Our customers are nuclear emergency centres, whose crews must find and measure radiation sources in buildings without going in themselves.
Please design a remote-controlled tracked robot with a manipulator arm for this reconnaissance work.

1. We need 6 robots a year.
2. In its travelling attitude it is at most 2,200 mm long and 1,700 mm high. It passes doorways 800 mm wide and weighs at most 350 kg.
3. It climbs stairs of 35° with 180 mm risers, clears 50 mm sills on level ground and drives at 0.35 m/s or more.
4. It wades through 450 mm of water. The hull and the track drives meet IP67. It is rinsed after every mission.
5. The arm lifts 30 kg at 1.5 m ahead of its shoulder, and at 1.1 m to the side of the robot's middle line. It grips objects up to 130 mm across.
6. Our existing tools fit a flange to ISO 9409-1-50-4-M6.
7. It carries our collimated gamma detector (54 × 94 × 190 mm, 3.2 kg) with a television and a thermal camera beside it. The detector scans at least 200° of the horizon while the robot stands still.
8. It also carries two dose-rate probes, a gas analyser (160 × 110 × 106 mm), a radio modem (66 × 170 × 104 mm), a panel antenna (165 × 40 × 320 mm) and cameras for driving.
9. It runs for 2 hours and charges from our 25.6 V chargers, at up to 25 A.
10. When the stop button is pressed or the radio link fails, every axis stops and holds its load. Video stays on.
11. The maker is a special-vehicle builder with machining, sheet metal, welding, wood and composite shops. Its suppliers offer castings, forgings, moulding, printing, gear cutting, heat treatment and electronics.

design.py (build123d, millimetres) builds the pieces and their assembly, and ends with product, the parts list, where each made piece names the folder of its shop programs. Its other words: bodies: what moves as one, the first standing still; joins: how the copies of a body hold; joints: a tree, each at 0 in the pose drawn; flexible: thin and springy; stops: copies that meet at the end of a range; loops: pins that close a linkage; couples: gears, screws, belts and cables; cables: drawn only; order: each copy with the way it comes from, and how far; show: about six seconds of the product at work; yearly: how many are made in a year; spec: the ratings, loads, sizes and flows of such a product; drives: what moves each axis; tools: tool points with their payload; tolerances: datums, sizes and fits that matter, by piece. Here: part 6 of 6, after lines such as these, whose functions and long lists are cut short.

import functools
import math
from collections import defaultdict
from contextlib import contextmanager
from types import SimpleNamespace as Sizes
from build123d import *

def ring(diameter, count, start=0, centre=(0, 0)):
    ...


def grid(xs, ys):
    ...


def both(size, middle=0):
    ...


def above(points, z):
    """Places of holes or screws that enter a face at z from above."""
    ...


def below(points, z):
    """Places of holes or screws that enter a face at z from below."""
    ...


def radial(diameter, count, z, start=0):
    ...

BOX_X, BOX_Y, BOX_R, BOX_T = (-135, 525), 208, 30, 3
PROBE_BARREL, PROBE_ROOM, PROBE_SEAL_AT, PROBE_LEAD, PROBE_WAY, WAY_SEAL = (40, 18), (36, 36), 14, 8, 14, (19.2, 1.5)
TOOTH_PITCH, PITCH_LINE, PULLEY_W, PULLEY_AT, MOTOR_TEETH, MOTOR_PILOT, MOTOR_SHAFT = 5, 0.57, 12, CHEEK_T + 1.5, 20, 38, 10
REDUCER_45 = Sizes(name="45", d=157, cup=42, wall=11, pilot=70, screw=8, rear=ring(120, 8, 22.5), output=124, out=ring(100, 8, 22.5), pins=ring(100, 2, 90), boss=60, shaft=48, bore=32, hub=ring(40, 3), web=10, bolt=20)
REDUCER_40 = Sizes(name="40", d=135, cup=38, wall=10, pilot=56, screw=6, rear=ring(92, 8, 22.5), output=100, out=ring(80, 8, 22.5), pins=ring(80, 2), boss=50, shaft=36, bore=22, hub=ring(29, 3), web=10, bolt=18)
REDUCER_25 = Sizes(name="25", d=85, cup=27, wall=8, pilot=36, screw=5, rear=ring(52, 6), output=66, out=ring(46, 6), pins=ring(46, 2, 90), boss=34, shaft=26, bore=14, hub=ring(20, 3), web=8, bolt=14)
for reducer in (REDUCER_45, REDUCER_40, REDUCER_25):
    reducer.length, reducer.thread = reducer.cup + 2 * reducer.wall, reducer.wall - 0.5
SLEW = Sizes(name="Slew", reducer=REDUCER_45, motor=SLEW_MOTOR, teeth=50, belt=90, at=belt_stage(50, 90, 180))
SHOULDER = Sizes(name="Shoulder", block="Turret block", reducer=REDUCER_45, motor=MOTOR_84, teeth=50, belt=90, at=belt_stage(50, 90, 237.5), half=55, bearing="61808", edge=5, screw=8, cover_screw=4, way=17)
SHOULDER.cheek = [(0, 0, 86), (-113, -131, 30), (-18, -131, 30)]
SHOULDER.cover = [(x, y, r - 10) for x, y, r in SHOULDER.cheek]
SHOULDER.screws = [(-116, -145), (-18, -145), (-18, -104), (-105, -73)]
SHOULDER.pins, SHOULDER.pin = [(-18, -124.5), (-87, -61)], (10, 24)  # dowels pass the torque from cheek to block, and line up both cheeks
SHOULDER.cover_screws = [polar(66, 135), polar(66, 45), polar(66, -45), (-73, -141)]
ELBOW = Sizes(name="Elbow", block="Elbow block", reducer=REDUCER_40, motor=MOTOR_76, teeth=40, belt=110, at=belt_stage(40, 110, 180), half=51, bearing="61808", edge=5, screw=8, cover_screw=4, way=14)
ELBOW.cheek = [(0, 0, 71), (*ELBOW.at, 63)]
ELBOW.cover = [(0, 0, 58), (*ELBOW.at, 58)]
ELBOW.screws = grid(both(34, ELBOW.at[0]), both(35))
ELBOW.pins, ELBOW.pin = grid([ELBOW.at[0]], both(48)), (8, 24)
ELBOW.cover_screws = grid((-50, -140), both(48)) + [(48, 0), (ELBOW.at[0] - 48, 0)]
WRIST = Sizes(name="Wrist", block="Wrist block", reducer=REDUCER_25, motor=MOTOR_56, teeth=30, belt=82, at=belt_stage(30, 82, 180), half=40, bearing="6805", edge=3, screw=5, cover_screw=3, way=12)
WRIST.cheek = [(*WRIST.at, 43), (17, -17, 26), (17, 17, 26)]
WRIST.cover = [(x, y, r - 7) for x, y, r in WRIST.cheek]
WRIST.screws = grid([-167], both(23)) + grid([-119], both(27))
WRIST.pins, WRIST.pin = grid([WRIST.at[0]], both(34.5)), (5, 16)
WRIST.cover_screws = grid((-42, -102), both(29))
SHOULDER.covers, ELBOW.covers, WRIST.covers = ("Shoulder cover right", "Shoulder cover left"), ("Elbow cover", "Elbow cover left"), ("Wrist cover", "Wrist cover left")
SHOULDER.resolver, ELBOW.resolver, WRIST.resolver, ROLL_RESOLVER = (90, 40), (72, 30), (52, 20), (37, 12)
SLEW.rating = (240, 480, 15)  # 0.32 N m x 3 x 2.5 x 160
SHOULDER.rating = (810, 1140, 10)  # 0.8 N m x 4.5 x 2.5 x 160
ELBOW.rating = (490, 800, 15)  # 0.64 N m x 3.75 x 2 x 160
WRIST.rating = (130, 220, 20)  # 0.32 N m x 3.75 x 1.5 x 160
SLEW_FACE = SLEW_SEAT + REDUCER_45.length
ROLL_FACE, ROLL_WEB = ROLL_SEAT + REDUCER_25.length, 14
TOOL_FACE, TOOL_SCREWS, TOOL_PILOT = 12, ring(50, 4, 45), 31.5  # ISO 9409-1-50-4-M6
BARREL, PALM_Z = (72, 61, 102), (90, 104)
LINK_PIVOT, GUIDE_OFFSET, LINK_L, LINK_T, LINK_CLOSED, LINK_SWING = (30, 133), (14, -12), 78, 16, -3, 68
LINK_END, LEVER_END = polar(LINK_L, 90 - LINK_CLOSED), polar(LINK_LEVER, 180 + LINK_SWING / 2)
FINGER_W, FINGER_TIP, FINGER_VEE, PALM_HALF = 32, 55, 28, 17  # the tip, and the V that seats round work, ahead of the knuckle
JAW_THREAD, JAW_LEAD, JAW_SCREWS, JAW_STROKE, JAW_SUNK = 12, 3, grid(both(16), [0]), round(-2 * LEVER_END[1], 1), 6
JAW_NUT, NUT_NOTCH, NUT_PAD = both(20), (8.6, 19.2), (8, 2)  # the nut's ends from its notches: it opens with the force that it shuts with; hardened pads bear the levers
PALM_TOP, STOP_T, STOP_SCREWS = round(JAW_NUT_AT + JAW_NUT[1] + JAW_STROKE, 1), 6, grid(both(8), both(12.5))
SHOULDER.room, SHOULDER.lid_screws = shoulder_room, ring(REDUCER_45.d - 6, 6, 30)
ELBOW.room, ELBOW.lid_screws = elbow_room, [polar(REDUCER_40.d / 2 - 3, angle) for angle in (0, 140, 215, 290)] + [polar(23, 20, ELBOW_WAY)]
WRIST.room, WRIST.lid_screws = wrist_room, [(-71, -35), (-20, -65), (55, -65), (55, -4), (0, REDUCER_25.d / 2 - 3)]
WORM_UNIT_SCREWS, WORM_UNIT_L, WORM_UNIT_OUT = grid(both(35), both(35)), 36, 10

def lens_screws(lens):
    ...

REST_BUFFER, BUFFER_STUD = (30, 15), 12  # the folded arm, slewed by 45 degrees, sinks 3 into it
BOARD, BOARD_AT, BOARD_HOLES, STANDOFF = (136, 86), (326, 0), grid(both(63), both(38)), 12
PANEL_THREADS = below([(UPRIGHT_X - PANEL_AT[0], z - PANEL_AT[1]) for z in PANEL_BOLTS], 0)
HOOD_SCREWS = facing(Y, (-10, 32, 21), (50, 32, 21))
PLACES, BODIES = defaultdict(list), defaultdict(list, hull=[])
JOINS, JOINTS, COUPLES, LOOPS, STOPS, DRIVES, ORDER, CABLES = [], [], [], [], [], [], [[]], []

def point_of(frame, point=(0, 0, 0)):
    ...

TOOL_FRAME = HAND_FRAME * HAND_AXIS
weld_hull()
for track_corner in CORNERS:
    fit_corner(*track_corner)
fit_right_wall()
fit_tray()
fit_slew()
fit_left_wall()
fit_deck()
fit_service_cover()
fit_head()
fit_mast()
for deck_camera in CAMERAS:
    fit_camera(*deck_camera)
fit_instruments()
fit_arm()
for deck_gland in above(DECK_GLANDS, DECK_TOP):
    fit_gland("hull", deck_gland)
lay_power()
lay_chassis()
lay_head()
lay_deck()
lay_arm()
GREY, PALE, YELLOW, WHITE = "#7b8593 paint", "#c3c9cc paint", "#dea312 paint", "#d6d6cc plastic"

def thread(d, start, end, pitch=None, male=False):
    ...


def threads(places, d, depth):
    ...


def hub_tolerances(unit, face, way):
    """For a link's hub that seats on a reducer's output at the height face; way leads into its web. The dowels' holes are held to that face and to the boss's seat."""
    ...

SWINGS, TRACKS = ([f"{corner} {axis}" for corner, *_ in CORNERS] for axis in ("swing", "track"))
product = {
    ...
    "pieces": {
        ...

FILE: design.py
        "Bearing 30204 inner": {"bought": "sealed taper roller bearing 20 x 47 x 15.25", "material": "bearing steel 100Cr6", "finish": "steel", "grams": 45},
        "Worm shim": {"bought": "shim ring DIN 988 37 x 47 x 0.5, chosen at assembly", "material": "steel", "finish": "steel", "grams": 2.5},
        "Worm cap": {"folder": "worm_cap", "material": "aluminium 6061-T6", "finish": "aluminium"},
        "Key 5x5x22": {"bought": "parallel key DIN 6885 A 5 x 5 x 22", "material": "steel C45", "finish": "steel", "grams": 4},
        "Swing motor": {"bought": "planetary gear motor 24 V 300 W, 45 to 1, 34 N m, hollow output, spring brake, multi-turn resolver", "material": "steel", "finish": "black paint", "grams": 2550},
        "Swing motor output": {"bought": "planetary gear motor 24 V 300 W, 45 to 1, 34 N m, hollow output, spring brake, multi-turn resolver", "material": "steel", "finish": "steel", "grams": 130},
        "Inner plate": {"folder": "inner_plate", "material": "aluminium 6061-T6", "finish": GREY},
        "Wheel axle": {"folder": "wheel_axle", "material": "stainless steel 304", "finish": "stainless steel"},
        "Drive hub": {"folder": "drive_hub", "material": "stainless steel 304", "finish": "stainless steel"},
        "Idler hub": {"folder": "idler_hub", "material": "stainless steel 304", "finish": "stainless steel"},
        "Circlip 20": {"bought": "shaft circlip DIN 471 20 x 1.2, groove 19 x 1.3", "material": "spring steel", "finish": "blackened steel", "grams": 1.3},
        "Idler seal": {"bought": "rotary shaft seal 20 x 47 x 7, double lip, EPDM", "material": "rubber EPDM", "finish": "black rubber", "grams": 15},
        "Screw O-ring": {"bought": "O-ring 10 x 2, EPDM", "material": "rubber EPDM", "finish": "black rubber", "grams": 0.15},
        "Bearing 6204 outer": {"bought": "BEARING 6204"},
        "Bearing 6204 inner": {"bought": "BEARING 6204"},
        "Wheel half": {"folder": "wheel_half", "material": "acetal (POM)", "finish": WHITE},
        "Wheel sleeve": {"bought": "spacer sleeve 10 x 6.4 x 58, hard drawn", "material": "stainless steel 304", "finish": "stainless steel", "grams": 21},
        "Clamp ring": {"folder": "clamp_ring", "material": "stainless steel 304", "finish": "stainless steel"},
        "Tension block": {"folder": "tension_block", "material": "stainless steel 304", "finish": GREY},
        "Washer M8": {"bought": "ISO7089 M8"},
        "Case spacer": {"folder": "case_spacer", "material": "aluminium 6061-T6", "finish": "aluminium"},
        "Roller beam": {"folder": "roller_beam", "material": "aluminium 6061-T6", "finish": "dark grey paint"},
        "Beam rod": {"folder": "beam_rod", "material": "stainless steel 304", "finish": "stainless steel"},
        "Roller bush": {"bought": "wrapped bronze bush 12 x 14 x 15", "material": "bronze", "finish": "bronze", "grams": 5},
        "Roller axle": {"folder": "roller_axle", "material": "stainless steel 304", "finish": "stainless steel"},
        "Roller O-ring": {"bought": "O-ring 14 x 2, EPDM", "material": "rubber EPDM", "finish": "black rubber", "grams": 0.2},
        "Roller": {"folder": "roller", "material": "acetal (POM)", "finish": WHITE},
        "Top axle": {"folder": "top_axle", "material": "stainless steel 304", "finish": "stainless steel"},
        "Top roller": {"folder": "top_roller", "material": "acetal (POM)", "finish": WHITE},
        "Pivot tube": {"folder": "pivot_tube", "material": "aluminium 6061-T6", "finish": GREY},
        "Sprocket shaft": {"folder": "sprocket_shaft", "material": "alloy steel 42CrMo4", "finish": "zinc steel"},
        "Bearing 6005 outer": {"bought": "BEARING 6005"},
        "Bearing 6005 inner": {"bought": "BEARING 6005"},
        "Key 8x7x25": {"bought": "parallel key DIN 6885 A 8 x 7 x 25", "material": "steel C45", "finish": "steel", "grams": 10},
        "Track belt": {"bought": "endless corded rubber track belt, 80 wide, 50 riveted cleats and lugs, pitch 36.9 at the cords", "material": "rubber", "finish": "black rubber", "grams": 2740, "flexible": True},
        "Gear case A": {"folder": "gear_case_a", "material": "aluminium 6061-T6", "finish": GREY},
        "Wheel seal": {"bought": "rotary shaft seal 80 x 95 x 8, double lip, EPDM", "material": "rubber EPDM", "finish": "black rubber", "grams": 26},
        "Case cord": {"bought": "O-ring cord 2 mm, EPDM, spliced, 975 long", "material": "rubber EPDM", "finish": "black rubber", "grams": 3.5},
        "Pinion": {"folder": "pinion", "material": "alloy steel 42CrMo4", "finish": "blackened steel"},
        "Circlip 25": {"bought": "shaft circlip DIN 471 25 x 1.2, groove 23.9 x 1.3", "material": "spring steel", "finish": "blackened steel", "grams": 2, "flexible": True},
        "Wheel gear": {"folder": "wheel_gear", "material": "alloy steel 42CrMo4", "finish": "blackened steel"},
        "Middle gear": {"folder": "middle_gear", "material": "alloy steel 42CrMo4", "finish": "blackened steel"},
        "Bearing 98204 outer": {"bought": "ball bearing 98204-2RS, 20 x 42 x 9", "material": "bearing steel 100Cr6", "finish": "steel", "grams": 35},
        "Bearing 98204 inner": {"bought": "ball bearing 98204-2RS, 20 x 42 x 9", "material": "bearing steel 100Cr6", "finish": "steel", "grams": 16},
        "Outer plate A": {"folder": "outer_plate_a", "material": "aluminium 6061-T6", "finish": GREY},
        "Gear cover": {"folder": "gear_cover", "material": "aluminium 6061-T6", "finish": GREY},
        "Cover O-ring": {"bought": "O-ring 135 x 2, EPDM", "material": "rubber EPDM", "finish": "black rubber", "grams": 1.6},
        "Gear window": {"folder": "gear_window", "material": "acrylic", "finish": "clear"},
        "Gear case B": {"folder": "gear_case_b", "material": "aluminium 6061-T6", "finish": GREY},
        "Outer plate B": {"folder": "outer_plate_b", "material": "aluminium 6061-T6", "finish": GREY},
        "Cable gland": {"bought": "cable gland M16 x 1.5 with grommet and clamp, IP68", "material": "plastic", "finish": "black plastic", "grams": 9, "threads": [thread(16, (0, 0, 0), (0, 0, -8), 1.5, True)]},
        "Gland nut": {"bought": "gland lock nut M16 x 1.5", "material": "brass", "finish": "nickel", "grams": 3, "threads": [thread(16, (0, 0, 0), (0, 0, 3), 1.5)]},
        "Pressure vent": {"bought": "pressure equalising vent M16 x 1.5 with membrane and O-ring, IP68", "material": "plastic", "finish": "black plastic", "grams": 4, "threads": [thread(16, (0, 0, 0), (0, 0, -8), 1.5, True)]},
        "Probe holder": {"folder": "probe_holder", "material": "aluminium 6061-T6", "finish": "#e4e6e6 paint"},
        "Way O-ring": {"bought": "O-ring 15 x 2, EPDM", "material": "rubber EPDM", "finish": "black rubber", "grams": 0.2},
        "Loom bush 14": {"bought": "open cable bushing for a 14 mm hole, nylon", "material": "PA6", "finish": "black plastic", "grams": 0.4},
        "Bonded seal M5": {"bought": "bonded seal M5, 5.7 x 9 x 1, nitrile, 400 bar", "material": "steel", "finish": "zinc steel", "grams": 0.3},
        "Dose probe": {"bought": "gamma dose rate probe 12 V 0.5 W, sealed, with M8 socket", "material": "aluminium", "finish": "stainless steel", "grams": 130, "threads": [thread(8, (0, 0, -PROBE_BARREL[1]), (0, 0, -PROBE_BARREL[1] - 6), 1, True)]},
        "Probe O-ring": {"bought": "O-ring 36.5 x 2, EPDM", "material": "rubber EPDM", "finish": "black rubber", "grams": 0.45},
        "Probe plug": {"bought": "angled M8 plug, four poles, moulded on its lead, IP67", "material": "plastic", "finish": "black plastic", "grams": 6, "threads": [thread(8, (0, 0, 0), (0, 0, -6), 1)]},
        "Tray": {"folder": "tray", "material": "aluminium 5052-H32", "finish": "aluminium"},
        "Rack cleat": {"folder": "rack_cleat", "material": "aluminium 6061-T6", "finish": "aluminium"},
        "Rack plate": {"folder": "rack_plate", "material": "aluminium 5052-H32", "finish": "aluminium"},
        "Servo rack": {"bought": "servo drive rack 24 V, nine axes, 30 A peak each, with brake outputs, resolver and Hall inputs, a fused 24 V outlet and CAN", "material": "aluminium", "finish": "black anodised aluminium", "grams": 1100},
        "Converter": {"bought": "DC-DC converter 24 V to 12 V 150 W", "material": "aluminium", "finish": "black anodised aluminium", "grams": 210},
        "Standoff": {"bought": "hex standoff M3 x 12, male to female", "material": "brass", "finish": "brass", "grams": 2, "threads": [thread(3, (0, 0, 0), (0, 0, -4), male=True), thread(3, (0, 0, STANDOFF), (0, 0, STANDOFF - 7))]},
        "Control board": {"folder": "control_board", "material": "FR4", "finish": "green"},
        "Shield cover": {"folder": "shield_cover", "material": "mild steel S235", "finish": "dark grey paint"},
        "Shield end": {"folder": "shield_end", "material": "mild steel S235", "finish": "dark grey paint"},
        "Edge strip": {"bought": "edge protection channel 6 x 10 for 3 mm sheet, EPDM, 460 long", "material": "rubber EPDM", "finish": "black rubber", "grams": 18},

        "Grommet": {"bought": "rubber grommet for a 28 mm hole in 5 mm sheet, bore 24, EPDM", "material": "rubber EPDM", "finish": "black rubber", "grams": 2},
        "Fuse panel": {"folder": "fuse_panel", "material": "aluminium 6061-T6", "finish": "aluminium"},
        "Contactor": {"bought": "DC contactor 24 V 150 A, coil 12 V 8 W", "material": "plastic", "finish": "black plastic", "grams": 380},
        "Main fuse": {"bought": "fuse holder with 100 A fuse, 32 V", "material": "plastic", "finish": "black plastic", "grams": 70},
        "Fuse block": {"bought": "fuse block 32 V 40 A with minus bus, 10 A and 35 A fuses", "material": "plastic", "finish": "black plastic", "grams": 60},
        "Bonded seal M6": {"bought": "bonded seal M6, 6.7 x 11 x 1, nitrile, 400 bar", "material": "steel", "finish": "zinc steel", "grams": 0.4},
        "Battery frame": {"folder": "battery_frame", "material": "aluminium 5052-H32", "finish": "aluminium"},
        "Battery stay": {"folder": "battery_stay", "material": "aluminium 5052-H32", "finish": "aluminium"},
        "Battery": {"bought": "LiFePO4 battery 12.8 V 60 Ah, case 22NF, with protection board and thermistor", "material": "plastic", "finish": "black plastic", "grams": 7400},
        "Battery strap": {"folder": "battery_strap", "material": "stainless steel 304", "finish": "stainless steel"},
        "Strap pad": {"bought": "self-adhesive rubber strip 26 x 120 x 3, EPDM", "material": "rubber EPDM", "finish": "black rubber", "grams": 11},
        "Thumb screw": {"bought": "knurled thumb screw M5 x 10 with collar, head 20 x 11.5", "material": "stainless steel", "finish": "stainless steel", "grams": 16, "threads": [thread(5, (0, 0, 0), (0, 0, -10), male=True)]},
        "Slew plate": {"folder": "slew_plate", "material": "aluminium 6061-T6", "finish": "aluminium"},
        "Slew rib": {"folder": "slew_rib", "material": "aluminium 6061-T6", "finish": "aluminium"},
        "Pin 6x16": {"bought": "hardened dowel pin 6 m6 x 16, steel, ISO 8734", "material": "steel", "finish": "steel", "grams": 3.5},
        "Slew motor": {"bought": "flat planetary gear motor 24 V 100 W, 3 to 1, with spring brake and multi-turn resolver", "material": "aluminium", "finish": "black paint", "grams": 1100, "threads": threads(above(SLEW.motor.screws, 0), SLEW.motor.screw, 11)},
        "Slew motor shaft": {"bought": "flat planetary gear motor 24 V 100 W, 3 to 1, with spring brake and multi-turn resolver", "material": "steel", "finish": "steel", "grams": 40},
        "Key 3x3x16": {"bought": "parallel key DIN 6885 A 3 x 3 x 16", "material": "steel C45", "finish": "steel", "grams": 1.1},
        "Motor pulley": {"bought": "flanged pulley 20-5MGT-9, bore 10, with keyway and set screw hole", "material": "aluminium", "finish": "aluminium", "grams": 24, "threads": threads(radial(22, 1, -5), 4, 6)},
        "Reducer 45 housing": {"bought": "strain wave reducer size 45, 160 to 1, high torque, hollow shaft, with crossed roller bearing, made to order", "material": "steel", "finish": "steel", "grams": 3420, "threads": threads(above(REDUCER_45.rear, 0), REDUCER_45.screw, REDUCER_45.thread)},
        "Reducer 45 output": {"bought": "strain wave reducer size 45, 160 to 1, high torque, hollow shaft, with crossed roller bearing, made to order", "material": "steel", "finish": "steel", "grams": 1500, "threads": threads(below(REDUCER_45.out, -REDUCER_45.length), REDUCER_45.screw, REDUCER_45.thread)},
        "Reducer 45 input": {"bought": "strain wave reducer size 45, 160 to 1, high torque, hollow shaft, with crossed roller bearing, made to order", "material": "steel", "finish": "steel", "grams": 500, "threads": threads(above(REDUCER_45.hub, PULLEY_AT), 3, 8)},
        "Pulley 50": {"bought": "flangeless pulley 50-5MGT-9, finish bored for the reducer's input", "material": "aluminium", "finish": "aluminium", "grams": 85},
        "Belt 90": {"bought": "toothed belt GT3 450-5MGT-9", "material": "rubber", "finish": "black rubber", "grams": 16, "flexible": True},
        "Slew hub": {"folder": "slew_hub", "material": "aluminium 6061-T6", "finish": "aluminium"},
        "Slew guard": {"folder": "slew_guard", "material": "stainless steel 304", "finish": "stainless steel"},
        "Slew O-ring": {"bought": "O-ring 175 x 3, EPDM", "material": "rubber EPDM", "finish": "black rubber", "grams": 5},
        "Stop button": {"bought": "emergency stop button, 22 mm, two break contacts, 24 V 6 A, IP67", "material": "plastic", "finish": "red plastic", "grams": 60, "threads": [thread(22, (0, 0, 0), (0, 0, -44), 1.5, True)]},
        "Panel nut": {"bought": "panel nut M22 x 1.5", "material": "brass", "finish": "nickel", "grams": 9, "threads": [thread(22, (0, 0, 0), (0, 0, 5), 1.5)]},
        "Charge socket": {"bought": "two-pole charging socket 32 V 40 A, 22 mm, with cap, IP67", "material": "plastic", "finish": "black plastic", "grams": 30, "threads": [thread(22, (0, 0, 0), (0, 0, -24), 1.5, True)]},
        "Isolator": {"bought": "battery isolator switch 32 V 150 A, 22 mm, IP67", "material": "plastic", "finish": "red plastic", "grams": 150, "threads": [thread(22, (0, 0, -BOX_T), (0, 0, 9), 1.5, True)]},
        "Deck": {"folder": "deck", "material": "aluminium 6061-T6", "finish": GREY},
        "Oversize pin 6x16": {"bought": "oversize dowel pin 6.03 x 16, hardened", "material": "steel", "finish": "steel", "grams": 3.6},
        "Pin 8x16": {"bought": "dowel pin 8 m6 x 16, stainless, ISO 8734", "material": "stainless steel", "finish": "stainless steel", "grams": 6.3},
        "Deck cord": {"bought": "O-ring cord 4 mm, EPDM, spliced, 1,980 long", "material": "rubber EPDM", "finish": "black rubber", "grams": 29},
        "Rest post": {"folder": "rest_post", "material": "aluminium 6061-T6", "finish": GREY},
        "Rest buffer": {"bought": "rubber buffer 30 x 15 with M8 x 12 stud", "material": "rubber on steel", "finish": "grey rubber", "grams": 25, "threads": [thread(8, (0, 0, 0), (0, 0, -BUFFER_STUD), male=True)]},
        "Service cover": {"folder": "service_cover", "material": "aluminium 6061-T6", "finish": GREY},
        "Service cord": {"bought": "O-ring cord 3 mm, EPDM, spliced, 955 long", "material": "rubber EPDM", "finish": "black rubber", "grams": 7.8},
        "Platform": {"folder": "platform", "material": "aluminium 6061-T6", "finish": PALE},
        "Plinth side": {"folder": "plinth_side", "material": "aluminium 5052-H32", "finish": PALE},
        "Plinth": {"folder": "plinth", "material": "aluminium 5052-H32", "finish": PALE},
        "Platform cord": {"bought": "O-ring cord 4 mm, EPDM, spliced, 1,280 long", "material": "rubber EPDM", "finish": "black rubber", "grams": 19},
        "Pan base": {"folder": "pan_base", "material": "aluminium 6061-T6", "finish": PALE},
        "Base cover": {"folder": "base_cover", "material": "stainless steel 304", "finish": "stainless steel"},
        "Gland plate": {"folder": "gland_plate", "material": "stainless steel 304", "finish": "stainless steel"},
        "Worm unit": {"bought": "worm gear motor 24 V 20 W, 1200 to 1, 15 N m, self-locking, hollow output flange, resolver, IP68", "material": "aluminium", "finish": "black paint", "grams": 720, "threads": threads(above(WORM_UNIT_SCREWS, 0), 5, 14)},
        "Worm unit output": {"bought": "worm gear motor 24 V 20 W, 1200 to 1, 15 N m, self-locking, hollow output flange, resolver, IP68", "material": "steel", "finish": "steel", "grams": 330, "threads": threads(above(ring(36, 4, 45), WORM_UNIT_OUT), 5, 14)},
        "Bearing 61816 outer": {"bought": "thin section ball bearing 61816-2RS, 80 x 100 x 10", "material": "bearing steel 100Cr6", "finish": "steel", "grams": 95},
        "Bearing 61816 inner": {"bought": "thin section ball bearing 61816-2RS, 80 x 100 x 10", "material": "bearing steel 100Cr6", "finish": "steel", "grams": 55},
        "Pedestal": {"folder": "pedestal", "material": "aluminium 6061-T6", "finish": PALE},
        "Yoke floor": {"folder": "yoke_floor", "material": "aluminium 5052-H32", "finish": PALE},
        "Yoke core": {"folder": "yoke_core", "material": "aluminium 5052-H32", "finish": PALE},
        "Yoke sill": {"folder": "yoke_sill", "material": "aluminium 5052-H32", "finish": PALE},
        "Yoke cheek right": {"folder": "yoke_cheek_right", "material": "aluminium 5052-H32", "finish": PALE},
        "Yoke cheek left": {"folder": "yoke_cheek_left", "material": "aluminium 5052-H32", "finish": PALE},
        "Yoke rim": {"folder": "yoke_rim", "material": "aluminium 5052-H32", "finish": PALE},
        "Yoke frame": {"folder": "yoke_frame", "material": "aluminium 5052-H32", "finish": PALE},
        "Door frame": {"folder": "door_frame", "material": "aluminium 5052-H32", "finish": PALE},
        "Bearing 6805 outer": {"bought": "BEARING 6805"},
        "Bearing 6805 inner": {"bought": "BEARING 6805"},
        "Case wrap": {"folder": "case_wrap", "material": "aluminium 5052-H32", "finish": PALE},
        "Face frame": {"folder": "face_frame", "material": "aluminium 5052-H32", "finish": PALE},
        "Case side right": {"folder": "case_side_right", "material": "aluminium 5052-H32", "finish": PALE},
        "Case side left": {"folder": "case_side_left", "material": "aluminium 5052-H32", "finish": PALE},
        "Tilt trunnion": {"folder": "tilt_trunnion", "material": "stainless steel 304", "finish": "stainless steel"},
        "Trunnion grommet": {"bought": "rubber grommet bush 14 x 7 x 25, EPDM", "material": "rubber EPDM", "finish": "black rubber", "grams": 3.3},
        "Circlip 24": {"bought": "shaft circlip DIN 471 24 x 1.2, groove 22.9 x 1.3", "material": "spring steel", "finish": "blackened steel", "grams": 2, "flexible": True},
        "Face plate": {"folder": "face_plate", "material": "aluminium 6061-T6", "finish": PALE},
        "Gamma detector": {"bought": "scintillation gamma detector 12 V 2 W with tungsten slit collimator", "material": "tungsten and aluminium", "finish": "aluminium", "grams": 3200, "threads": threads(above(grid(both(21), both(40)), 0), 4, 10)},
        "Head camera": {"bought": "zoom block camera 12 V 3 W", "material": "aluminium", "finish": "black paint", "grams": 210, "threads": threads(above(lens_screws((0, 0)), 0), 3, 10)},
        "Thermal camera": {"bought": "thermal camera core 12 V 2 W", "material": "aluminium", "finish": "black paint", "grams": 190, "threads": threads(above(lens_screws((0, 0)), 0), 3, 10)},
        "Slit window": {"folder": "slit_window", "material": "acrylic", "finish": "black plastic"},
        "Lens window": {"bought": "coated optical window 27.5 x 3", "material": "glass", "finish": "black glass", "grams": 5},
        "Thermal window": {"bought": "germanium window 27.5 x 3, hard coated for 8 to 14 um", "material": "germanium", "finish": "black glass", "grams": 9.5},
        "Slit bezel": {"folder": "slit_bezel", "material": "aluminium 6061-T6", "finish": PALE},
        "Lens bezel": {"folder": "lens_bezel", "material": "aluminium 6061-T6", "finish": PALE},
        "Yoke lid": {"folder": "yoke_lid", "material": "aluminium 5052-H32", "finish": PALE},
        "Door": {"folder": "door", "material": "aluminium 5052-H32", "finish": PALE},
        "Door hinge": {"bought": "corner hinge 36 mm", "material": "stainless steel", "finish": "stainless steel", "grams": 32},
        "Mast foot": {"folder": "mast_foot", "material": "stainless steel 304", "finish": "stainless steel"},
        "Mast post": {"folder": "mast_post", "material": "stainless steel 304", "finish": "stainless steel"},
        "Mast strut": {"folder": "mast_strut", "material": "stainless steel 304", "finish": "stainless steel"},
        "Mast upright": {"folder": "mast_upright", "material": "stainless steel 304", "finish": "stainless steel"},
        "Mast cap": {"folder": "mast_cap", "material": "stainless steel 304", "finish": "stainless steel"},
        "Camera shelf": {"folder": "camera_shelf", "material": "stainless steel 304", "finish": "stainless steel"},
        "Cable clip": {"bought": "P-clip DIN 3016 8 x 12, stainless, rubber lined", "material": "stainless steel", "finish": "black rubber", "grams": 5},
        "Whip antenna": {"bought": "whip antenna 433 MHz with M10 stud", "material": "rubber coated steel", "finish": "black plastic", "grams": 70, "threads": [thread(10, (0, 0, 0), (0, 0, -8), male=True)]},
        "Panel antenna": {"bought": "panel antenna 2.4 GHz with video transmitter and diplexer, 12 V 10 W", "material": "plastic", "finish": PALE, "grams": 1200, "threads": threads(PANEL_THREADS, 6, 14)},
        "Spacer sleeve": {"bought": "spacer sleeve 10 x 6.4 x 38", "material": "stainless steel 304", "finish": "stainless steel", "grams": 14},
        "Camera base": {"bought": "pan and tilt servo actuator 12 V 10 W, 2 N m, self-locking, with separate camera feed, IP67", "material": "aluminium", "finish": PALE, "grams": 420},
        "Camera column": {"bought": "pan and tilt servo actuator 12 V 10 W, 2 N m, self-locking, with separate camera feed, IP67", "material": "aluminium", "finish": PALE, "grams": 450},
        "Camera flange": {"bought": "pan and tilt servo actuator 12 V 10 W, 2 N m, self-locking, with separate camera feed, IP67", "material": "aluminium", "finish": "aluminium", "grams": 25, "threads": threads(above(grid(both(6), [0]), 0), 3, 9)},
        "Camera": {"bought": "sealed colour camera 12 V 3 W", "material": "aluminium", "finish": "black paint", "grams": 270, "threads": threads(HOOD_SCREWS, 3, 7)},
        "Camera hood": {"folder": "camera_hood", "material": "aluminium 5052-H32", "finish": YELLOW},
        "Gas analyser": {"bought": "gas analyser 12 V 8 W with pump and intake filter", "material": "aluminium", "finish": PALE, "grams": 1100},
        "Analyser hood": {"bought": "gas analyser 12 V 8 W with pump and intake filter", "material": "stainless steel", "finish": "stainless steel", "grams": 460},
        "Radio modem": {"bought": "radio modem 12 V 12 W, sealed", "material": "aluminium", "finish": "#e4e6e6 paint", "grams": 900},
        "Turret block": {"folder": "turret_block", "material": "aluminium 6061-T6", "finish": GREY},
        "Turret plate": {"folder": "turret_plate", "material": "aluminium 6061-T6", "finish": GREY},
        "Bonded seal M10": {"bought": "bonded seal M10, 10.7 x 16 x 1.5, nitrile, 400 bar", "material": "steel", "finish": "zinc steel", "grams": 1.1},
        "Turret gland": {"bought": "multiple sealing insert for a 30 x 10 seat and four cables of 8 to 9 mm, EPDM", "material": "rubber EPDM", "finish": "black rubber", "grams": 6},
        "Pin 10x24": {"bought": "hardened dowel pin 10 m6 x 24, steel, ISO 8734", "material": "steel", "finish": "steel", "grams": 14.7},
        "Turret O-ring": {"bought": "O-ring 135 x 3, EPDM", "material": "rubber EPDM", "finish": "black rubber", "grams": 3.5},
        "Shoulder cheek right": {"folder": "shoulder_cheek_right", "material": "aluminium 6061-T6", "finish": GREY},
        "Shoulder motor": {"bought": "flat planetary gear motor 24 V 250 W, 4.5 to 1, with spring brake and resolver", "material": "aluminium", "finish": "black paint", "grams": 1750, "threads": threads(above(SHOULDER.motor.screws, 0), SHOULDER.motor.screw, 11)},
        "Shoulder motor shaft": {"bought": "flat planetary gear motor 24 V 250 W, 4.5 to 1, with spring brake and resolver", "material": "steel", "finish": "steel", "grams": 40},
        "Shoulder hub": {"folder": "shoulder_hub", "material": "aluminium 6061-T6", "finish": GREY},
        "Shoulder saddle": {"folder": "shoulder_saddle", "material": "aluminium 6061-T6", "finish": GREY},
        "Arm shell": {"folder": "arm_shell", "material": "aluminium 5052-H32", "finish": GREY},
        "Elbow block": {"folder": "elbow_block", "material": "aluminium 6061-T6", "finish": GREY},
        "Pin 8x24": {"bought": "hardened dowel pin 8 m6 x 24, steel, ISO 8734", "material": "steel", "finish": "steel", "grams": 9.4},
        "Drum O-ring 45": {"bought": "O-ring 153 x 3, EPDM", "material": "rubber EPDM", "finish": "black rubber", "grams": 4},
        "Shoulder lid": {"folder": "shoulder_lid", "material": "aluminium 6061-T6", "finish": GREY},
        "Loom bush 33": {"bought": "open cable bushing for a 33 mm hole, nylon", "material": "PA6", "finish": "black plastic", "grams": 1.1},
        "Loom bush 27": {"bought": "open cable bushing for a 27 mm hole, nylon", "material": "PA6", "finish": "black plastic", "grams": 0.9},
        "Shoulder cheek left": {"folder": "shoulder_cheek_left", "material": "aluminium 6061-T6", "finish": GREY},
        "Bearing 61808 outer": {"bought": "thin section ball bearing 61808-2RS, 40 x 52 x 7", "material": "bearing steel 100Cr6", "finish": "steel", "grams": 21},
        "Bearing 61808 inner": {"bought": "thin section ball bearing 61808-2RS, 40 x 52 x 7", "material": "bearing steel 100Cr6", "finish": "steel", "grams": 12},
        "Resolver 90 stator": {"bought": "frameless resolver size 35, 90 x 40 x 16, single speed, 7 V", "material": "steel", "finish": "copper", "grams": 310},
        "Resolver 90 rotor": {"bought": "frameless resolver size 35, 90 x 40 x 16, single speed, 7 V", "material": "steel", "finish": "steel", "grams": 150},
        "Shoulder cover right": {"folder": "shoulder_cover_right", "material": "aluminium 6061-T6", "finish": GREY},
        "Shoulder cover left": {"folder": "shoulder_cover_left", "material": "aluminium 6061-T6", "finish": GREY},
        "Elbow cheek right": {"folder": "elbow_cheek_right", "material": "aluminium 6061-T6", "finish": GREY},
        "Elbow motor": {"bought": "flat planetary gear motor 24 V 200 W, 3.75 to 1, with spring brake and resolver", "material": "aluminium", "finish": "black paint", "grams": 1250, "threads": threads(above(ELBOW.motor.screws, 0), ELBOW.motor.screw, 11)},
        "Elbow motor shaft": {"bought": "flat planetary gear motor 24 V 200 W, 3.75 to 1, with spring brake and resolver", "material": "steel", "finish": "steel", "grams": 40},
        "Elbow housing": {"folder": "elbow_housing", "material": "aluminium 6061-T6", "finish": GREY},
        "Elbow cap": {"folder": "elbow_cap", "material": "aluminium 6061-T6", "finish": GREY},
        "Reducer 40 housing": {"bought": "strain wave reducer size 40, 160 to 1, high torque, hollow shaft, with crossed roller bearing, made to order", "material": "steel", "finish": "steel", "grams": 2250, "threads": threads(above(REDUCER_40.rear, 0), REDUCER_40.screw, REDUCER_40.thread)},
        "Reducer 40 output": {"bought": "strain wave reducer size 40, 160 to 1, high torque, hollow shaft, with crossed roller bearing, made to order", "material": "steel", "finish": "steel", "grams": 850, "threads": threads(below(REDUCER_40.out, -REDUCER_40.length), REDUCER_40.screw, REDUCER_40.thread)},
        "Reducer 40 input": {"bought": "strain wave reducer size 40, 160 to 1, high torque, hollow shaft, with crossed roller bearing, made to order", "material": "steel", "finish": "steel", "grams": 330, "threads": threads(above(REDUCER_40.hub, PULLEY_AT), 3, 8)},
        "Drum O-ring 40": {"bought": "O-ring 131 x 3, EPDM", "material": "rubber EPDM", "finish": "black rubber", "grams": 4},
        "Elbow lid": {"folder": "elbow_lid", "material": "aluminium 6061-T6", "finish": GREY},
        "Pulley 40": {"bought": "flangeless pulley 40-5MGT-9, finish bored for the reducer's input", "material": "aluminium", "finish": "aluminium", "grams": 58},
        "Belt 110": {"bought": "toothed belt GT3 550-5MGT-9", "material": "rubber", "finish": "black rubber", "grams": 20, "flexible": True},
        "Elbow cheek left": {"folder": "elbow_cheek_left", "material": "aluminium 6061-T6", "finish": GREY},
        "Resolver 72 stator": {"bought": "frameless resolver size 27, 72 x 30 x 16, single speed, 7 V", "material": "steel", "finish": "copper", "grams": 210},
        "Resolver 72 rotor": {"bought": "frameless resolver size 27, 72 x 30 x 16, single speed, 7 V", "material": "steel", "finish": "steel", "grams": 95},
        "Elbow cover": {"folder": "elbow_cover", "material": "aluminium 6061-T6", "finish": GREY},
        "Elbow cover left": {"folder": "elbow_cover_left", "material": "aluminium 6061-T6", "finish": GREY},
        "Motor tube": {"folder": "motor_tube", "material": "aluminium 6061-T6", "finish": GREY},
        "Reducer 25 housing": {"bought": "strain wave reducer size 25, 160 to 1, high torque, hollow shaft, with crossed roller bearing, made to order", "material": "steel", "finish": "steel", "grams": 720, "threads": threads(above(REDUCER_25.rear, 0), REDUCER_25.screw, REDUCER_25.thread)},
        "Reducer 25 output": {"bought": "strain wave reducer size 25, 160 to 1, high torque, hollow shaft, with crossed roller bearing, made to order", "material": "steel", "finish": "steel", "grams": 250, "threads": threads(below(REDUCER_25.out, -REDUCER_25.length), REDUCER_25.screw, REDUCER_25.thread)},
        "Reducer 25 input": {"bought": "strain wave reducer size 25, 160 to 1, high torque, hollow shaft, with crossed roller bearing, made to order", "material": "steel", "finish": "steel", "grams": 150, "threads": threads(above(REDUCER_25.hub, PULLEY_AT), 3, 8)},
        "Drum O-ring 25": {"bought": "O-ring 81 x 3, EPDM", "material": "rubber EPDM", "finish": "black rubber", "grams": 2},
        "Roll stator": {"bought": "frameless torque motor 24 V 120 W, 70 x 18, 1.2 N m, with Hall sensors", "material": "steel", "finish": "copper", "grams": 270},
        "Rotor shaft": {"folder": "rotor_shaft", "material": "stainless steel 304", "finish": "stainless steel"},
        "Roll rotor": {"bought": "frameless torque motor 24 V 120 W, 70 x 18, 1.2 N m, with Hall sensors", "material": "steel", "finish": "steel", "grams": 115},
        "Bearing 61807 outer": {"bought": "thin section ball bearing 61807-2RS, 35 x 47 x 7", "material": "bearing steel 100Cr6", "finish": "steel", "grams": 19},
        "Bearing 61807 inner": {"bought": "thin section ball bearing 61807-2RS, 35 x 47 x 7", "material": "bearing steel 100Cr6", "finish": "steel", "grams": 10},
        "Roll shield": {"folder": "roll_shield", "material": "aluminium 6061-T6", "finish": "aluminium"},
        "Stator lead grommet": {"bought": "rubber grommet bush 5.5 x 4.5 x 11, EPDM", "material": "rubber EPDM", "finish": "black rubber", "grams": 0.1},
        "Ring brake": {"bought": "spring-applied ring brake 24 V 6 W, 1.5 N m", "material": "steel", "finish": "black paint", "grams": 170},
        "Ring brake disc": {"bought": "spring-applied ring brake 24 V 6 W, 1.5 N m", "material": "steel", "finish": "steel", "grams": 35},
        "Resolver holder": {"folder": "resolver_holder", "material": "aluminium 6061-T6", "finish": "aluminium"},
        "Bearing 16101 outer": {"bought": "ball bearing 16101-2RS, 12 x 30 x 8", "material": "bearing steel 100Cr6", "finish": "steel", "grams": 18},
        "Bearing 16101 inner": {"bought": "ball bearing 16101-2RS, 12 x 30 x 8", "material": "bearing steel 100Cr6", "finish": "steel", "grams": 8},
        "Resolver 37 stator": {"bought": "frameless resolver size 15, 37 x 12 x 16, single speed, 7 V", "material": "steel", "finish": "copper", "grams": 60},
        "Resolver 37 rotor": {"bought": "frameless resolver size 15, 37 x 12 x 16, single speed, 7 V", "material": "steel", "finish": "steel", "grams": 22},
        "Rest bar": {"folder": "rest_bar", "material": "aluminium 6061-T6", "finish": GREY},
        "Forearm flange": {"folder": "forearm_flange", "material": "aluminium 6061-T6", "finish": GREY},
        "Roll guard": {"folder": "roll_guard", "material": "stainless steel 304", "finish": "stainless steel"},
        "Bearing 61814 outer": {"bought": "thin section ball bearing 61814-2RS, 70 x 90 x 10", "material": "bearing steel 100Cr6", "finish": "steel", "grams": 88},
        "Bearing 61814 inner": {"bought": "thin section ball bearing 61814-2RS, 70 x 90 x 10", "material": "bearing steel 100Cr6", "finish": "steel", "grams": 50},
        "Forearm tube": {"folder": "forearm_tube", "material": "aluminium 6061-T6", "finish": GREY},
        "Wrist block": {"folder": "wrist_block", "material": "aluminium 6061-T6", "finish": GREY},
        "Pin 5x16": {"bought": "hardened dowel pin 5 m6 x 16, steel, ISO 8734", "material": "steel", "finish": "steel", "grams": 2.4},
        "Pin 8x20": {"bought": "oversize dowel pin 8.03 x 20, hardened", "material": "steel", "finish": "steel", "grams": 8},
        "Wrist neck": {"folder": "wrist_neck", "material": "aluminium 6061-T6", "finish": GREY},
        "Forearm driver": {"bought": "round servo drive 24 V, three axes, 10 A peak each, with brake outputs, resolver and encoder inputs and CAN", "material": "aluminium", "finish": "black anodised aluminium", "grams": 190},
        "Wrist cheek right": {"folder": "wrist_cheek_right", "material": "aluminium 6061-T6", "finish": GREY},
        "Wrist motor": {"bought": "flat planetary gear motor 24 V 100 W, 3.75 to 1, with spring brake and resolver", "material": "aluminium", "finish": "black paint", "grams": 560, "threads": threads(above(WRIST.motor.screws, 0), WRIST.motor.screw, 11)},
        "Wrist motor shaft": {"bought": "flat planetary gear motor 24 V 100 W, 3.75 to 1, with spring brake and resolver", "material": "steel", "finish": "steel", "grams": 40},
        "Wrist body": {"folder": "wrist_body", "material": "aluminium 6061-T6", "finish": GREY},
        "Wrist lid": {"folder": "wrist_lid", "material": "aluminium 6061-T6", "finish": GREY},
        "Loom bush 18": {"bought": "open cable bushing for a 18 mm hole, nylon", "material": "PA6", "finish": "black plastic", "grams": 0.6},
        "Loom bush 17": {"bought": "open cable bushing for a 17 mm hole, nylon", "material": "PA6", "finish": "black plastic", "grams": 0.6},
        "Pulley 30": {"bought": "flangeless pulley 30-5MGT-9, finish bored for the reducer's input", "material": "aluminium", "finish": "aluminium", "grams": 38},
        "Belt 82": {"bought": "toothed belt GT3 410-5MGT-9", "material": "rubber", "finish": "black rubber", "grams": 15, "flexible": True},
        "Wrist cheek left": {"folder": "wrist_cheek_left", "material": "aluminium 6061-T6", "finish": GREY},
        "Resolver 52 stator": {"bought": "frameless resolver size 21, 52 x 20 x 16, single speed, 7 V", "material": "steel", "finish": "copper", "grams": 115},
        "Resolver 52 rotor": {"bought": "frameless resolver size 21, 52 x 20 x 16, single speed, 7 V", "material": "steel", "finish": "steel", "grams": 45},
        "Wrist cover": {"folder": "wrist_cover", "material": "aluminium 6061-T6", "finish": GREY},
        "Wrist cover left": {"folder": "wrist_cover_left", "material": "aluminium 6061-T6", "finish": GREY},
        "Roll actuator": {"bought": "hollow shaft servo actuator 24 V 40 W, 100 to 1, 30 N m peak, brake, resolver, flange ISO 9409-1-50-4-M6", "material": "aluminium", "finish": "black paint", "grams": 760},
        "Roll actuator output": {"bought": "hollow shaft servo actuator 24 V 40 W, 100 to 1, 30 N m peak, brake, resolver, flange ISO 9409-1-50-4-M6", "material": "steel", "finish": "steel", "grams": 230, "threads": threads(above(TOOL_SCREWS, TOOL_FACE + 3), 6, 8.6)},
        "Gripper barrel": {"folder": "gripper_barrel", "material": "aluminium 6061-T6", "finish": GREY},
        "Camera lead grommet": {"bought": "rubber grommet bush 8 x 3.5 x 8, EPDM", "material": "rubber EPDM", "finish": "black rubber", "grams": 0.4},
        "Camera clamp": {"folder": "camera_clamp", "material": "aluminium 6061-T6", "finish": "aluminium"},
        "Hand camera": {"bought": "bullet camera 12 V 1 W with lamp ring, IP68", "material": "aluminium", "finish": "#e4e6e6 paint", "grams": 95},
        "Palm": {"folder": "palm", "material": "aluminium 6061-T6", "finish": "dark grey paint"},
        "Jaw motor": {"bought": "planetary gear motor 24 V 60 W, 10 N m, with lead screw Tr12 x 3, thrust bearing and encoder", "material": "steel", "finish": "black paint", "grams": 380, "threads": threads(above(JAW_SCREWS, 0), 5, 13)},
        "Jaw screw": {"bought": "planetary gear motor 24 V 60 W, 10 N m, with lead screw Tr12 x 3, thrust bearing and encoder", "material": "steel", "finish": "steel", "grams": 70, "threads": [thread(JAW_THREAD, (0, 0, 6), (0, 0, PALM_TOP - PALM_Z[0] - 1), JAW_LEAD, True)]},
        "Jaw nut": {"folder": "jaw_nut", "material": "phosphor bronze", "finish": "bronze", "threads": [thread(JAW_THREAD, (0, JAW_NUT[1], 0), (0, JAW_NUT[0], 0), JAW_LEAD)]},
        "Nut pad": {"folder": "nut_pad", "material": "tool steel O1", "finish": "steel"},
        "Nut stop": {"folder": "nut_stop", "material": "stainless steel 304", "finish": "stainless steel"},
        "Drive link": {"folder": "drive_link", "material": "alloy steel 42CrMo4", "finish": "blackened steel"},
        "Guide link": {"folder": "guide_link", "material": "alloy steel 42CrMo4", "finish": "blackened steel"},
        "Finger": {"folder": "finger", "material": "alloy steel 42CrMo4", "finish": "blackened steel"},
        "Pin 8x32": {"bought": "oversize dowel pin 8.03 x 32, hardened", "material": "steel", "finish": "steel", "grams": 12},
        "Pin 6x32": {"bought": "oversize dowel pin 6.03 x 32, hardened", "material": "steel", "finish": "steel", "grams": 7},
        "Button screw M3x6": {"bought": "ISO7380 M3x6", "finish": "zinc steel"},
        "Button screw M4x8": {"bought": "ISO7380 M4x8", "finish": "zinc steel"},
        "Button screw M5x5": {"bought": "ISO7380 M5x5", "finish": "zinc steel"},
        "Button screw M6x8": {"bought": "ISO7380 M6x8", "finish": "zinc steel"},
        "Button screw M6x16": {"bought": "ISO7380 M6x16", "finish": "zinc steel"},
        "Button screw M8x20": {"bought": "ISO7380 M8x20", "finish": "zinc steel"},
        "Cap screw M3x6": {"bought": "ISO4762 M3x6", "finish": "zinc steel"},
        "Cap screw M3x10": {"bought": "ISO4762 M3x10", "finish": "zinc steel"},
        "Cap screw M3x12": {"bought": "ISO4762 M3x12", "finish": "zinc steel"},
        "Cap screw M3x35": {"bought": "ISO4762 M3x35", "finish": "zinc steel"},
        "Cap screw M4x16": {"bought": "ISO4762 M4x16", "finish": "zinc steel"},
        "Cap screw M5x8": {"bought": "ISO4762 M5x8", "finish": "zinc steel"},
        "Cap screw M5x10": {"bought": "ISO4762 M5x10", "finish": "zinc steel"},
        "Cap screw M5x12": {"bought": "ISO4762 M5x12", "finish": "zinc steel"},
        "Cap screw M5x14": {"bought": "ISO4762 M5x14", "finish": "zinc steel"},
        "Cap screw M5x16": {"bought": "ISO4762 M5x16", "finish": "zinc steel"},
        "Cap screw M5x20": {"bought": "ISO4762 M5x20", "finish": "zinc steel"},
        "Cap screw M5x45": {"bought": "ISO4762 M5x45", "finish": "zinc steel"},
        "Cap screw M5x50": {"bought": "ISO4762 M5x50", "finish": "zinc steel"},
        "Cap screw M6x8": {"bought": "ISO4762 M6x8", "finish": "zinc steel"},
        "Cap screw M6x10": {"bought": "ISO4762 M6x10", "finish": "zinc steel"},
        "Cap screw M6x12": {"bought": "ISO4762 M6x12", "finish": "zinc steel"},
        "Cap screw M6x14": {"bought": "ISO4762 M6x14", "finish": "zinc steel"},
        "Cap screw M6x16": {"bought": "ISO4762 M6x16", "finish": "zinc steel"},
        "Cap screw M6x18": {"bought": "ISO4762 M6x18", "finish": "zinc steel"},
        "Cap screw M6x45": {"bought": "ISO4762 M6x45", "finish": "zinc steel"},
        "Cap screw M6x50": {"bought": "ISO4762 M6x50", "finish": "zinc steel"},
        "Cap screw M6x70": {"bought": "ISO4762 M6x70", "finish": "zinc steel"},
        "Cap screw M6x120": {"bought": "ISO4762 M6x120", "finish": "zinc steel"},
        "Cap screw M8x20": {"bought": "ISO4762 M8x20", "finish": "zinc steel"},
        "Cap screw M8x25": {"bought": "ISO4762 M8x25", "finish": "zinc steel"},
        "Cap screw M8x40": {"bought": "ISO4762 M8x40", "finish": "zinc steel"},
        "Cap screw M10x25": {"bought": "ISO4762 M10x25", "finish": "zinc steel"},
        "Set screw M4x6": {"bought": "ISO4026 M4x6", "finish": "zinc steel"},
        "Set screw M5x8": {"bought": "ISO4026 M5x8", "finish": "zinc steel"},
        "Set screw M6x45": {"bought": "ISO4026 M6x45", "finish": "zinc steel"},
        "Sunk screw M3x16": {"bought": "ISO10642 M3x16", "finish": "zinc steel"},
        "Sunk screw M3x25": {"bought": "ISO10642 M3x25", "finish": "zinc steel"},
        "Sunk screw M3x40": {"bought": "ISO10642 M3x40", "finish": "zinc steel"},
        "Sunk screw M4x10": {"bought": "ISO10642 M4x10", "finish": "zinc steel"},
        "Sunk screw M4x12": {"bought": "ISO10642 M4x12", "finish": "zinc steel"},
        "Sunk screw M4x16": {"bought": "ISO10642 M4x16", "finish": "zinc steel"},
        "Sunk screw M4x20": {"bought": "ISO10642 M4x20", "finish": "zinc steel"},
        "Sunk screw M4x25": {"bought": "ISO10642 M4x25", "finish": "zinc steel"},
        "Sunk screw M4x40": {"bought": "ISO10642 M4x40", "finish": "zinc steel"},
        "Sunk screw M5x10": {"bought": "ISO10642 M5x10", "finish": "zinc steel"},
        "Sunk screw M5x14": {"bought": "ISO10642 M5x14", "finish": "zinc steel"},
        "Sunk screw M5x16": {"bought": "ISO10642 M5x16", "finish": "zinc steel"},
        "Sunk screw M5x18": {"bought": "ISO10642 M5x18", "finish": "zinc steel"},
        "Sunk screw M5x20": {"bought": "ISO10642 M5x20", "finish": "zinc steel"},
        "Sunk screw M6x16": {"bought": "ISO10642 M6x16", "finish": "zinc steel"},
        "Sunk screw M6x20": {"bought": "ISO10642 M6x20", "finish": "zinc steel"},
        "Sunk screw M6x25": {"bought": "ISO10642 M6x25", "finish": "zinc steel"},
        "Sunk screw M8x20": {"bought": "ISO10642 M8x20", "finish": "zinc steel"},
        "Sunk screw M8x25": {"bought": "ISO10642 M8x25", "finish": "zinc steel"},
        "Sunk screw M8x35": {"bought": "ISO10642 M8x35", "finish": "zinc steel"},
    },
    "tolerances": {
        **{hub: hub_tolerances(joint.reducer, joint.half - joint.reducer.length, -1) for hub, joint in (("Shoulder hub", SHOULDER), ("Elbow housing", ELBOW), ("Wrist body", WRIST))},
        "Slew hub": hub_tolerances(SLEW.reducer, SLEW_FACE, 1),
        "Forearm flange": hub_tolerances(REDUCER_25, ROLL_FACE, 1),
        # Where two dowels stand in round holes of both pieces, the pair is lined up and screwed together for reaming, from the side with the through holes, and then stays a pair
        "together": [*[[joint.block, f"{joint.name} cheek {side}"] for joint in (SHOULDER, ELBOW, WRIST) for side in ("right", "left")], ["Wrist block", "Wrist neck"], ["Drive hub", "Wheel gear"]],
    },
    "bodies": dict(BODIES),
    "joins": JOINS,
    "joints": JOINTS,
    "couples": COUPLES,
    "loops": LOOPS,
    "stops": STOPS,
    "drives": DRIVES,
    # Abeam, the controller holds 30 kg within 1.3 m of the middle, half the moment that tips the robot; it weighs the load by the shoulder's current,
    # and draws that limit in on a cross slope, which the board's tilt sensor reads
    "tools": [{"on": "Palm-1", "at": point_of(TOOL_FRAME, (0, 0, round(LINK_PIVOT[1] + LINK_END[1] + FINGER_VEE))), "payload_kg": 30}],
    # Battery rail, 25.6 V 60 Ah: plus through the 100 A fuse and the contactor, minus through the isolator, to both servo racks; they limit the sum to 90 A.
    #   Racks, 30 A a channel with a 1 A brake output and resolver and Hall inputs, on one hybrid cable each: four track and four swing motors (15 A, 25 at the peak) on 11 mm with 2.5 mm2 cores,
    #   shoulder (21 A) and elbow (17 A) on 9 mm with 1.5 mm2 cores, forearm roll (10 A, 8 mm), slew (8 A, 6 mm), head pan and tilt (2 A).
    #   The arm's bus cable (8 mm: 24 V 16 A, CAN, and the hand camera's 12 V and coax) feeds the driver in the forearm, which runs wrist (8 A, 7 mm),
    #   gripper roll (4 A) and jaws (5 A). The resolvers of shoulder, elbow and wrist plug into their motors' caps, and the roll's resolver and
    #   motor into its brake's terminals. Swing and slew motors have multi-turn resolvers, so that each main axis knows its angle at switch-on.
    # The fuse block, behind the main fuse, feeds the converter (10 A) and takes the charging socket (35 A, on 9 mm with 4 mm2 cores).
    # Instrument rail, 12 V 12.5 A from the converter, 7.5 A with all running, through the control board's 10 A fuse: the racks' logic, contactor coil, gamma
    #   detector, six cameras with their pan and tilt heads, dose probes, gas analyser, modem and video transmitter. Each port has a resetting fuse
    #   of its own. The rail stays on when the drives stop, but a relay on the board, its coil in parallel with
    #   the contactor's, then cuts the motors of the three pan and tilt heads, which have a core of their own in each camera's cable.
    # Each camera's cable has a coax to the board's video switch; the mast's cable brings its camera's signal down and takes the chosen one up to the transmitter.
    # The stop button and the control board's watchdog relay lie in series with the contactor's coil; without it all brakes close. A stop, or a controller
    #   that misses its beat, latches the relay off until the operator arms it again.
    # Each loom has a slack turn in the drum or bore of every joint that it crosses; they are drawn without
    "cables": CABLES,
    "order": ORDER[0],
    "show": [
        {"move": {**dict.fromkeys(TRACKS, 270), "head pan": 45, "head tilt": 25, "mast camera pan": -50, "right camera pan": 50}, "seconds": 1.5},
        {"move": {"slew": 30, "shoulder": -76, "elbow": 62, "wrist": 10, "jaws": JAW_STROKE, "head pan": -40, "head tilt": -15, "right camera tilt": -15}, "seconds": 2},
        {"move": {"jaws": 6}, "seconds": 0.6},
        {"move": {"slew": -25, "shoulder": -20, "elbow": 20, "forearm roll": 60, "wrist": 50, "gripper roll": 180, "left camera pan": 40, "head pan": 0, "head tilt": 0}, "seconds": 1.8},
        {"move": {**dict.fromkeys(SWINGS, 20), "slew": 0, "forearm roll": 0, "wrist": 0}, "seconds": 0.9},
        {"move": {**dict.fromkeys(SWINGS, 0), "shoulder": 0, "elbow": 0}, "seconds": 0.9},
    ],
    "spec": {
        "size": [1960, 694, 1480],
        "grams": 280000,
        "volts": 25.6, "run_hours": 2,
        "ip": 67,  # the hull and the gear cases, which wade; arm and head are splash-proof, their covers bedded in sealant
    },
}
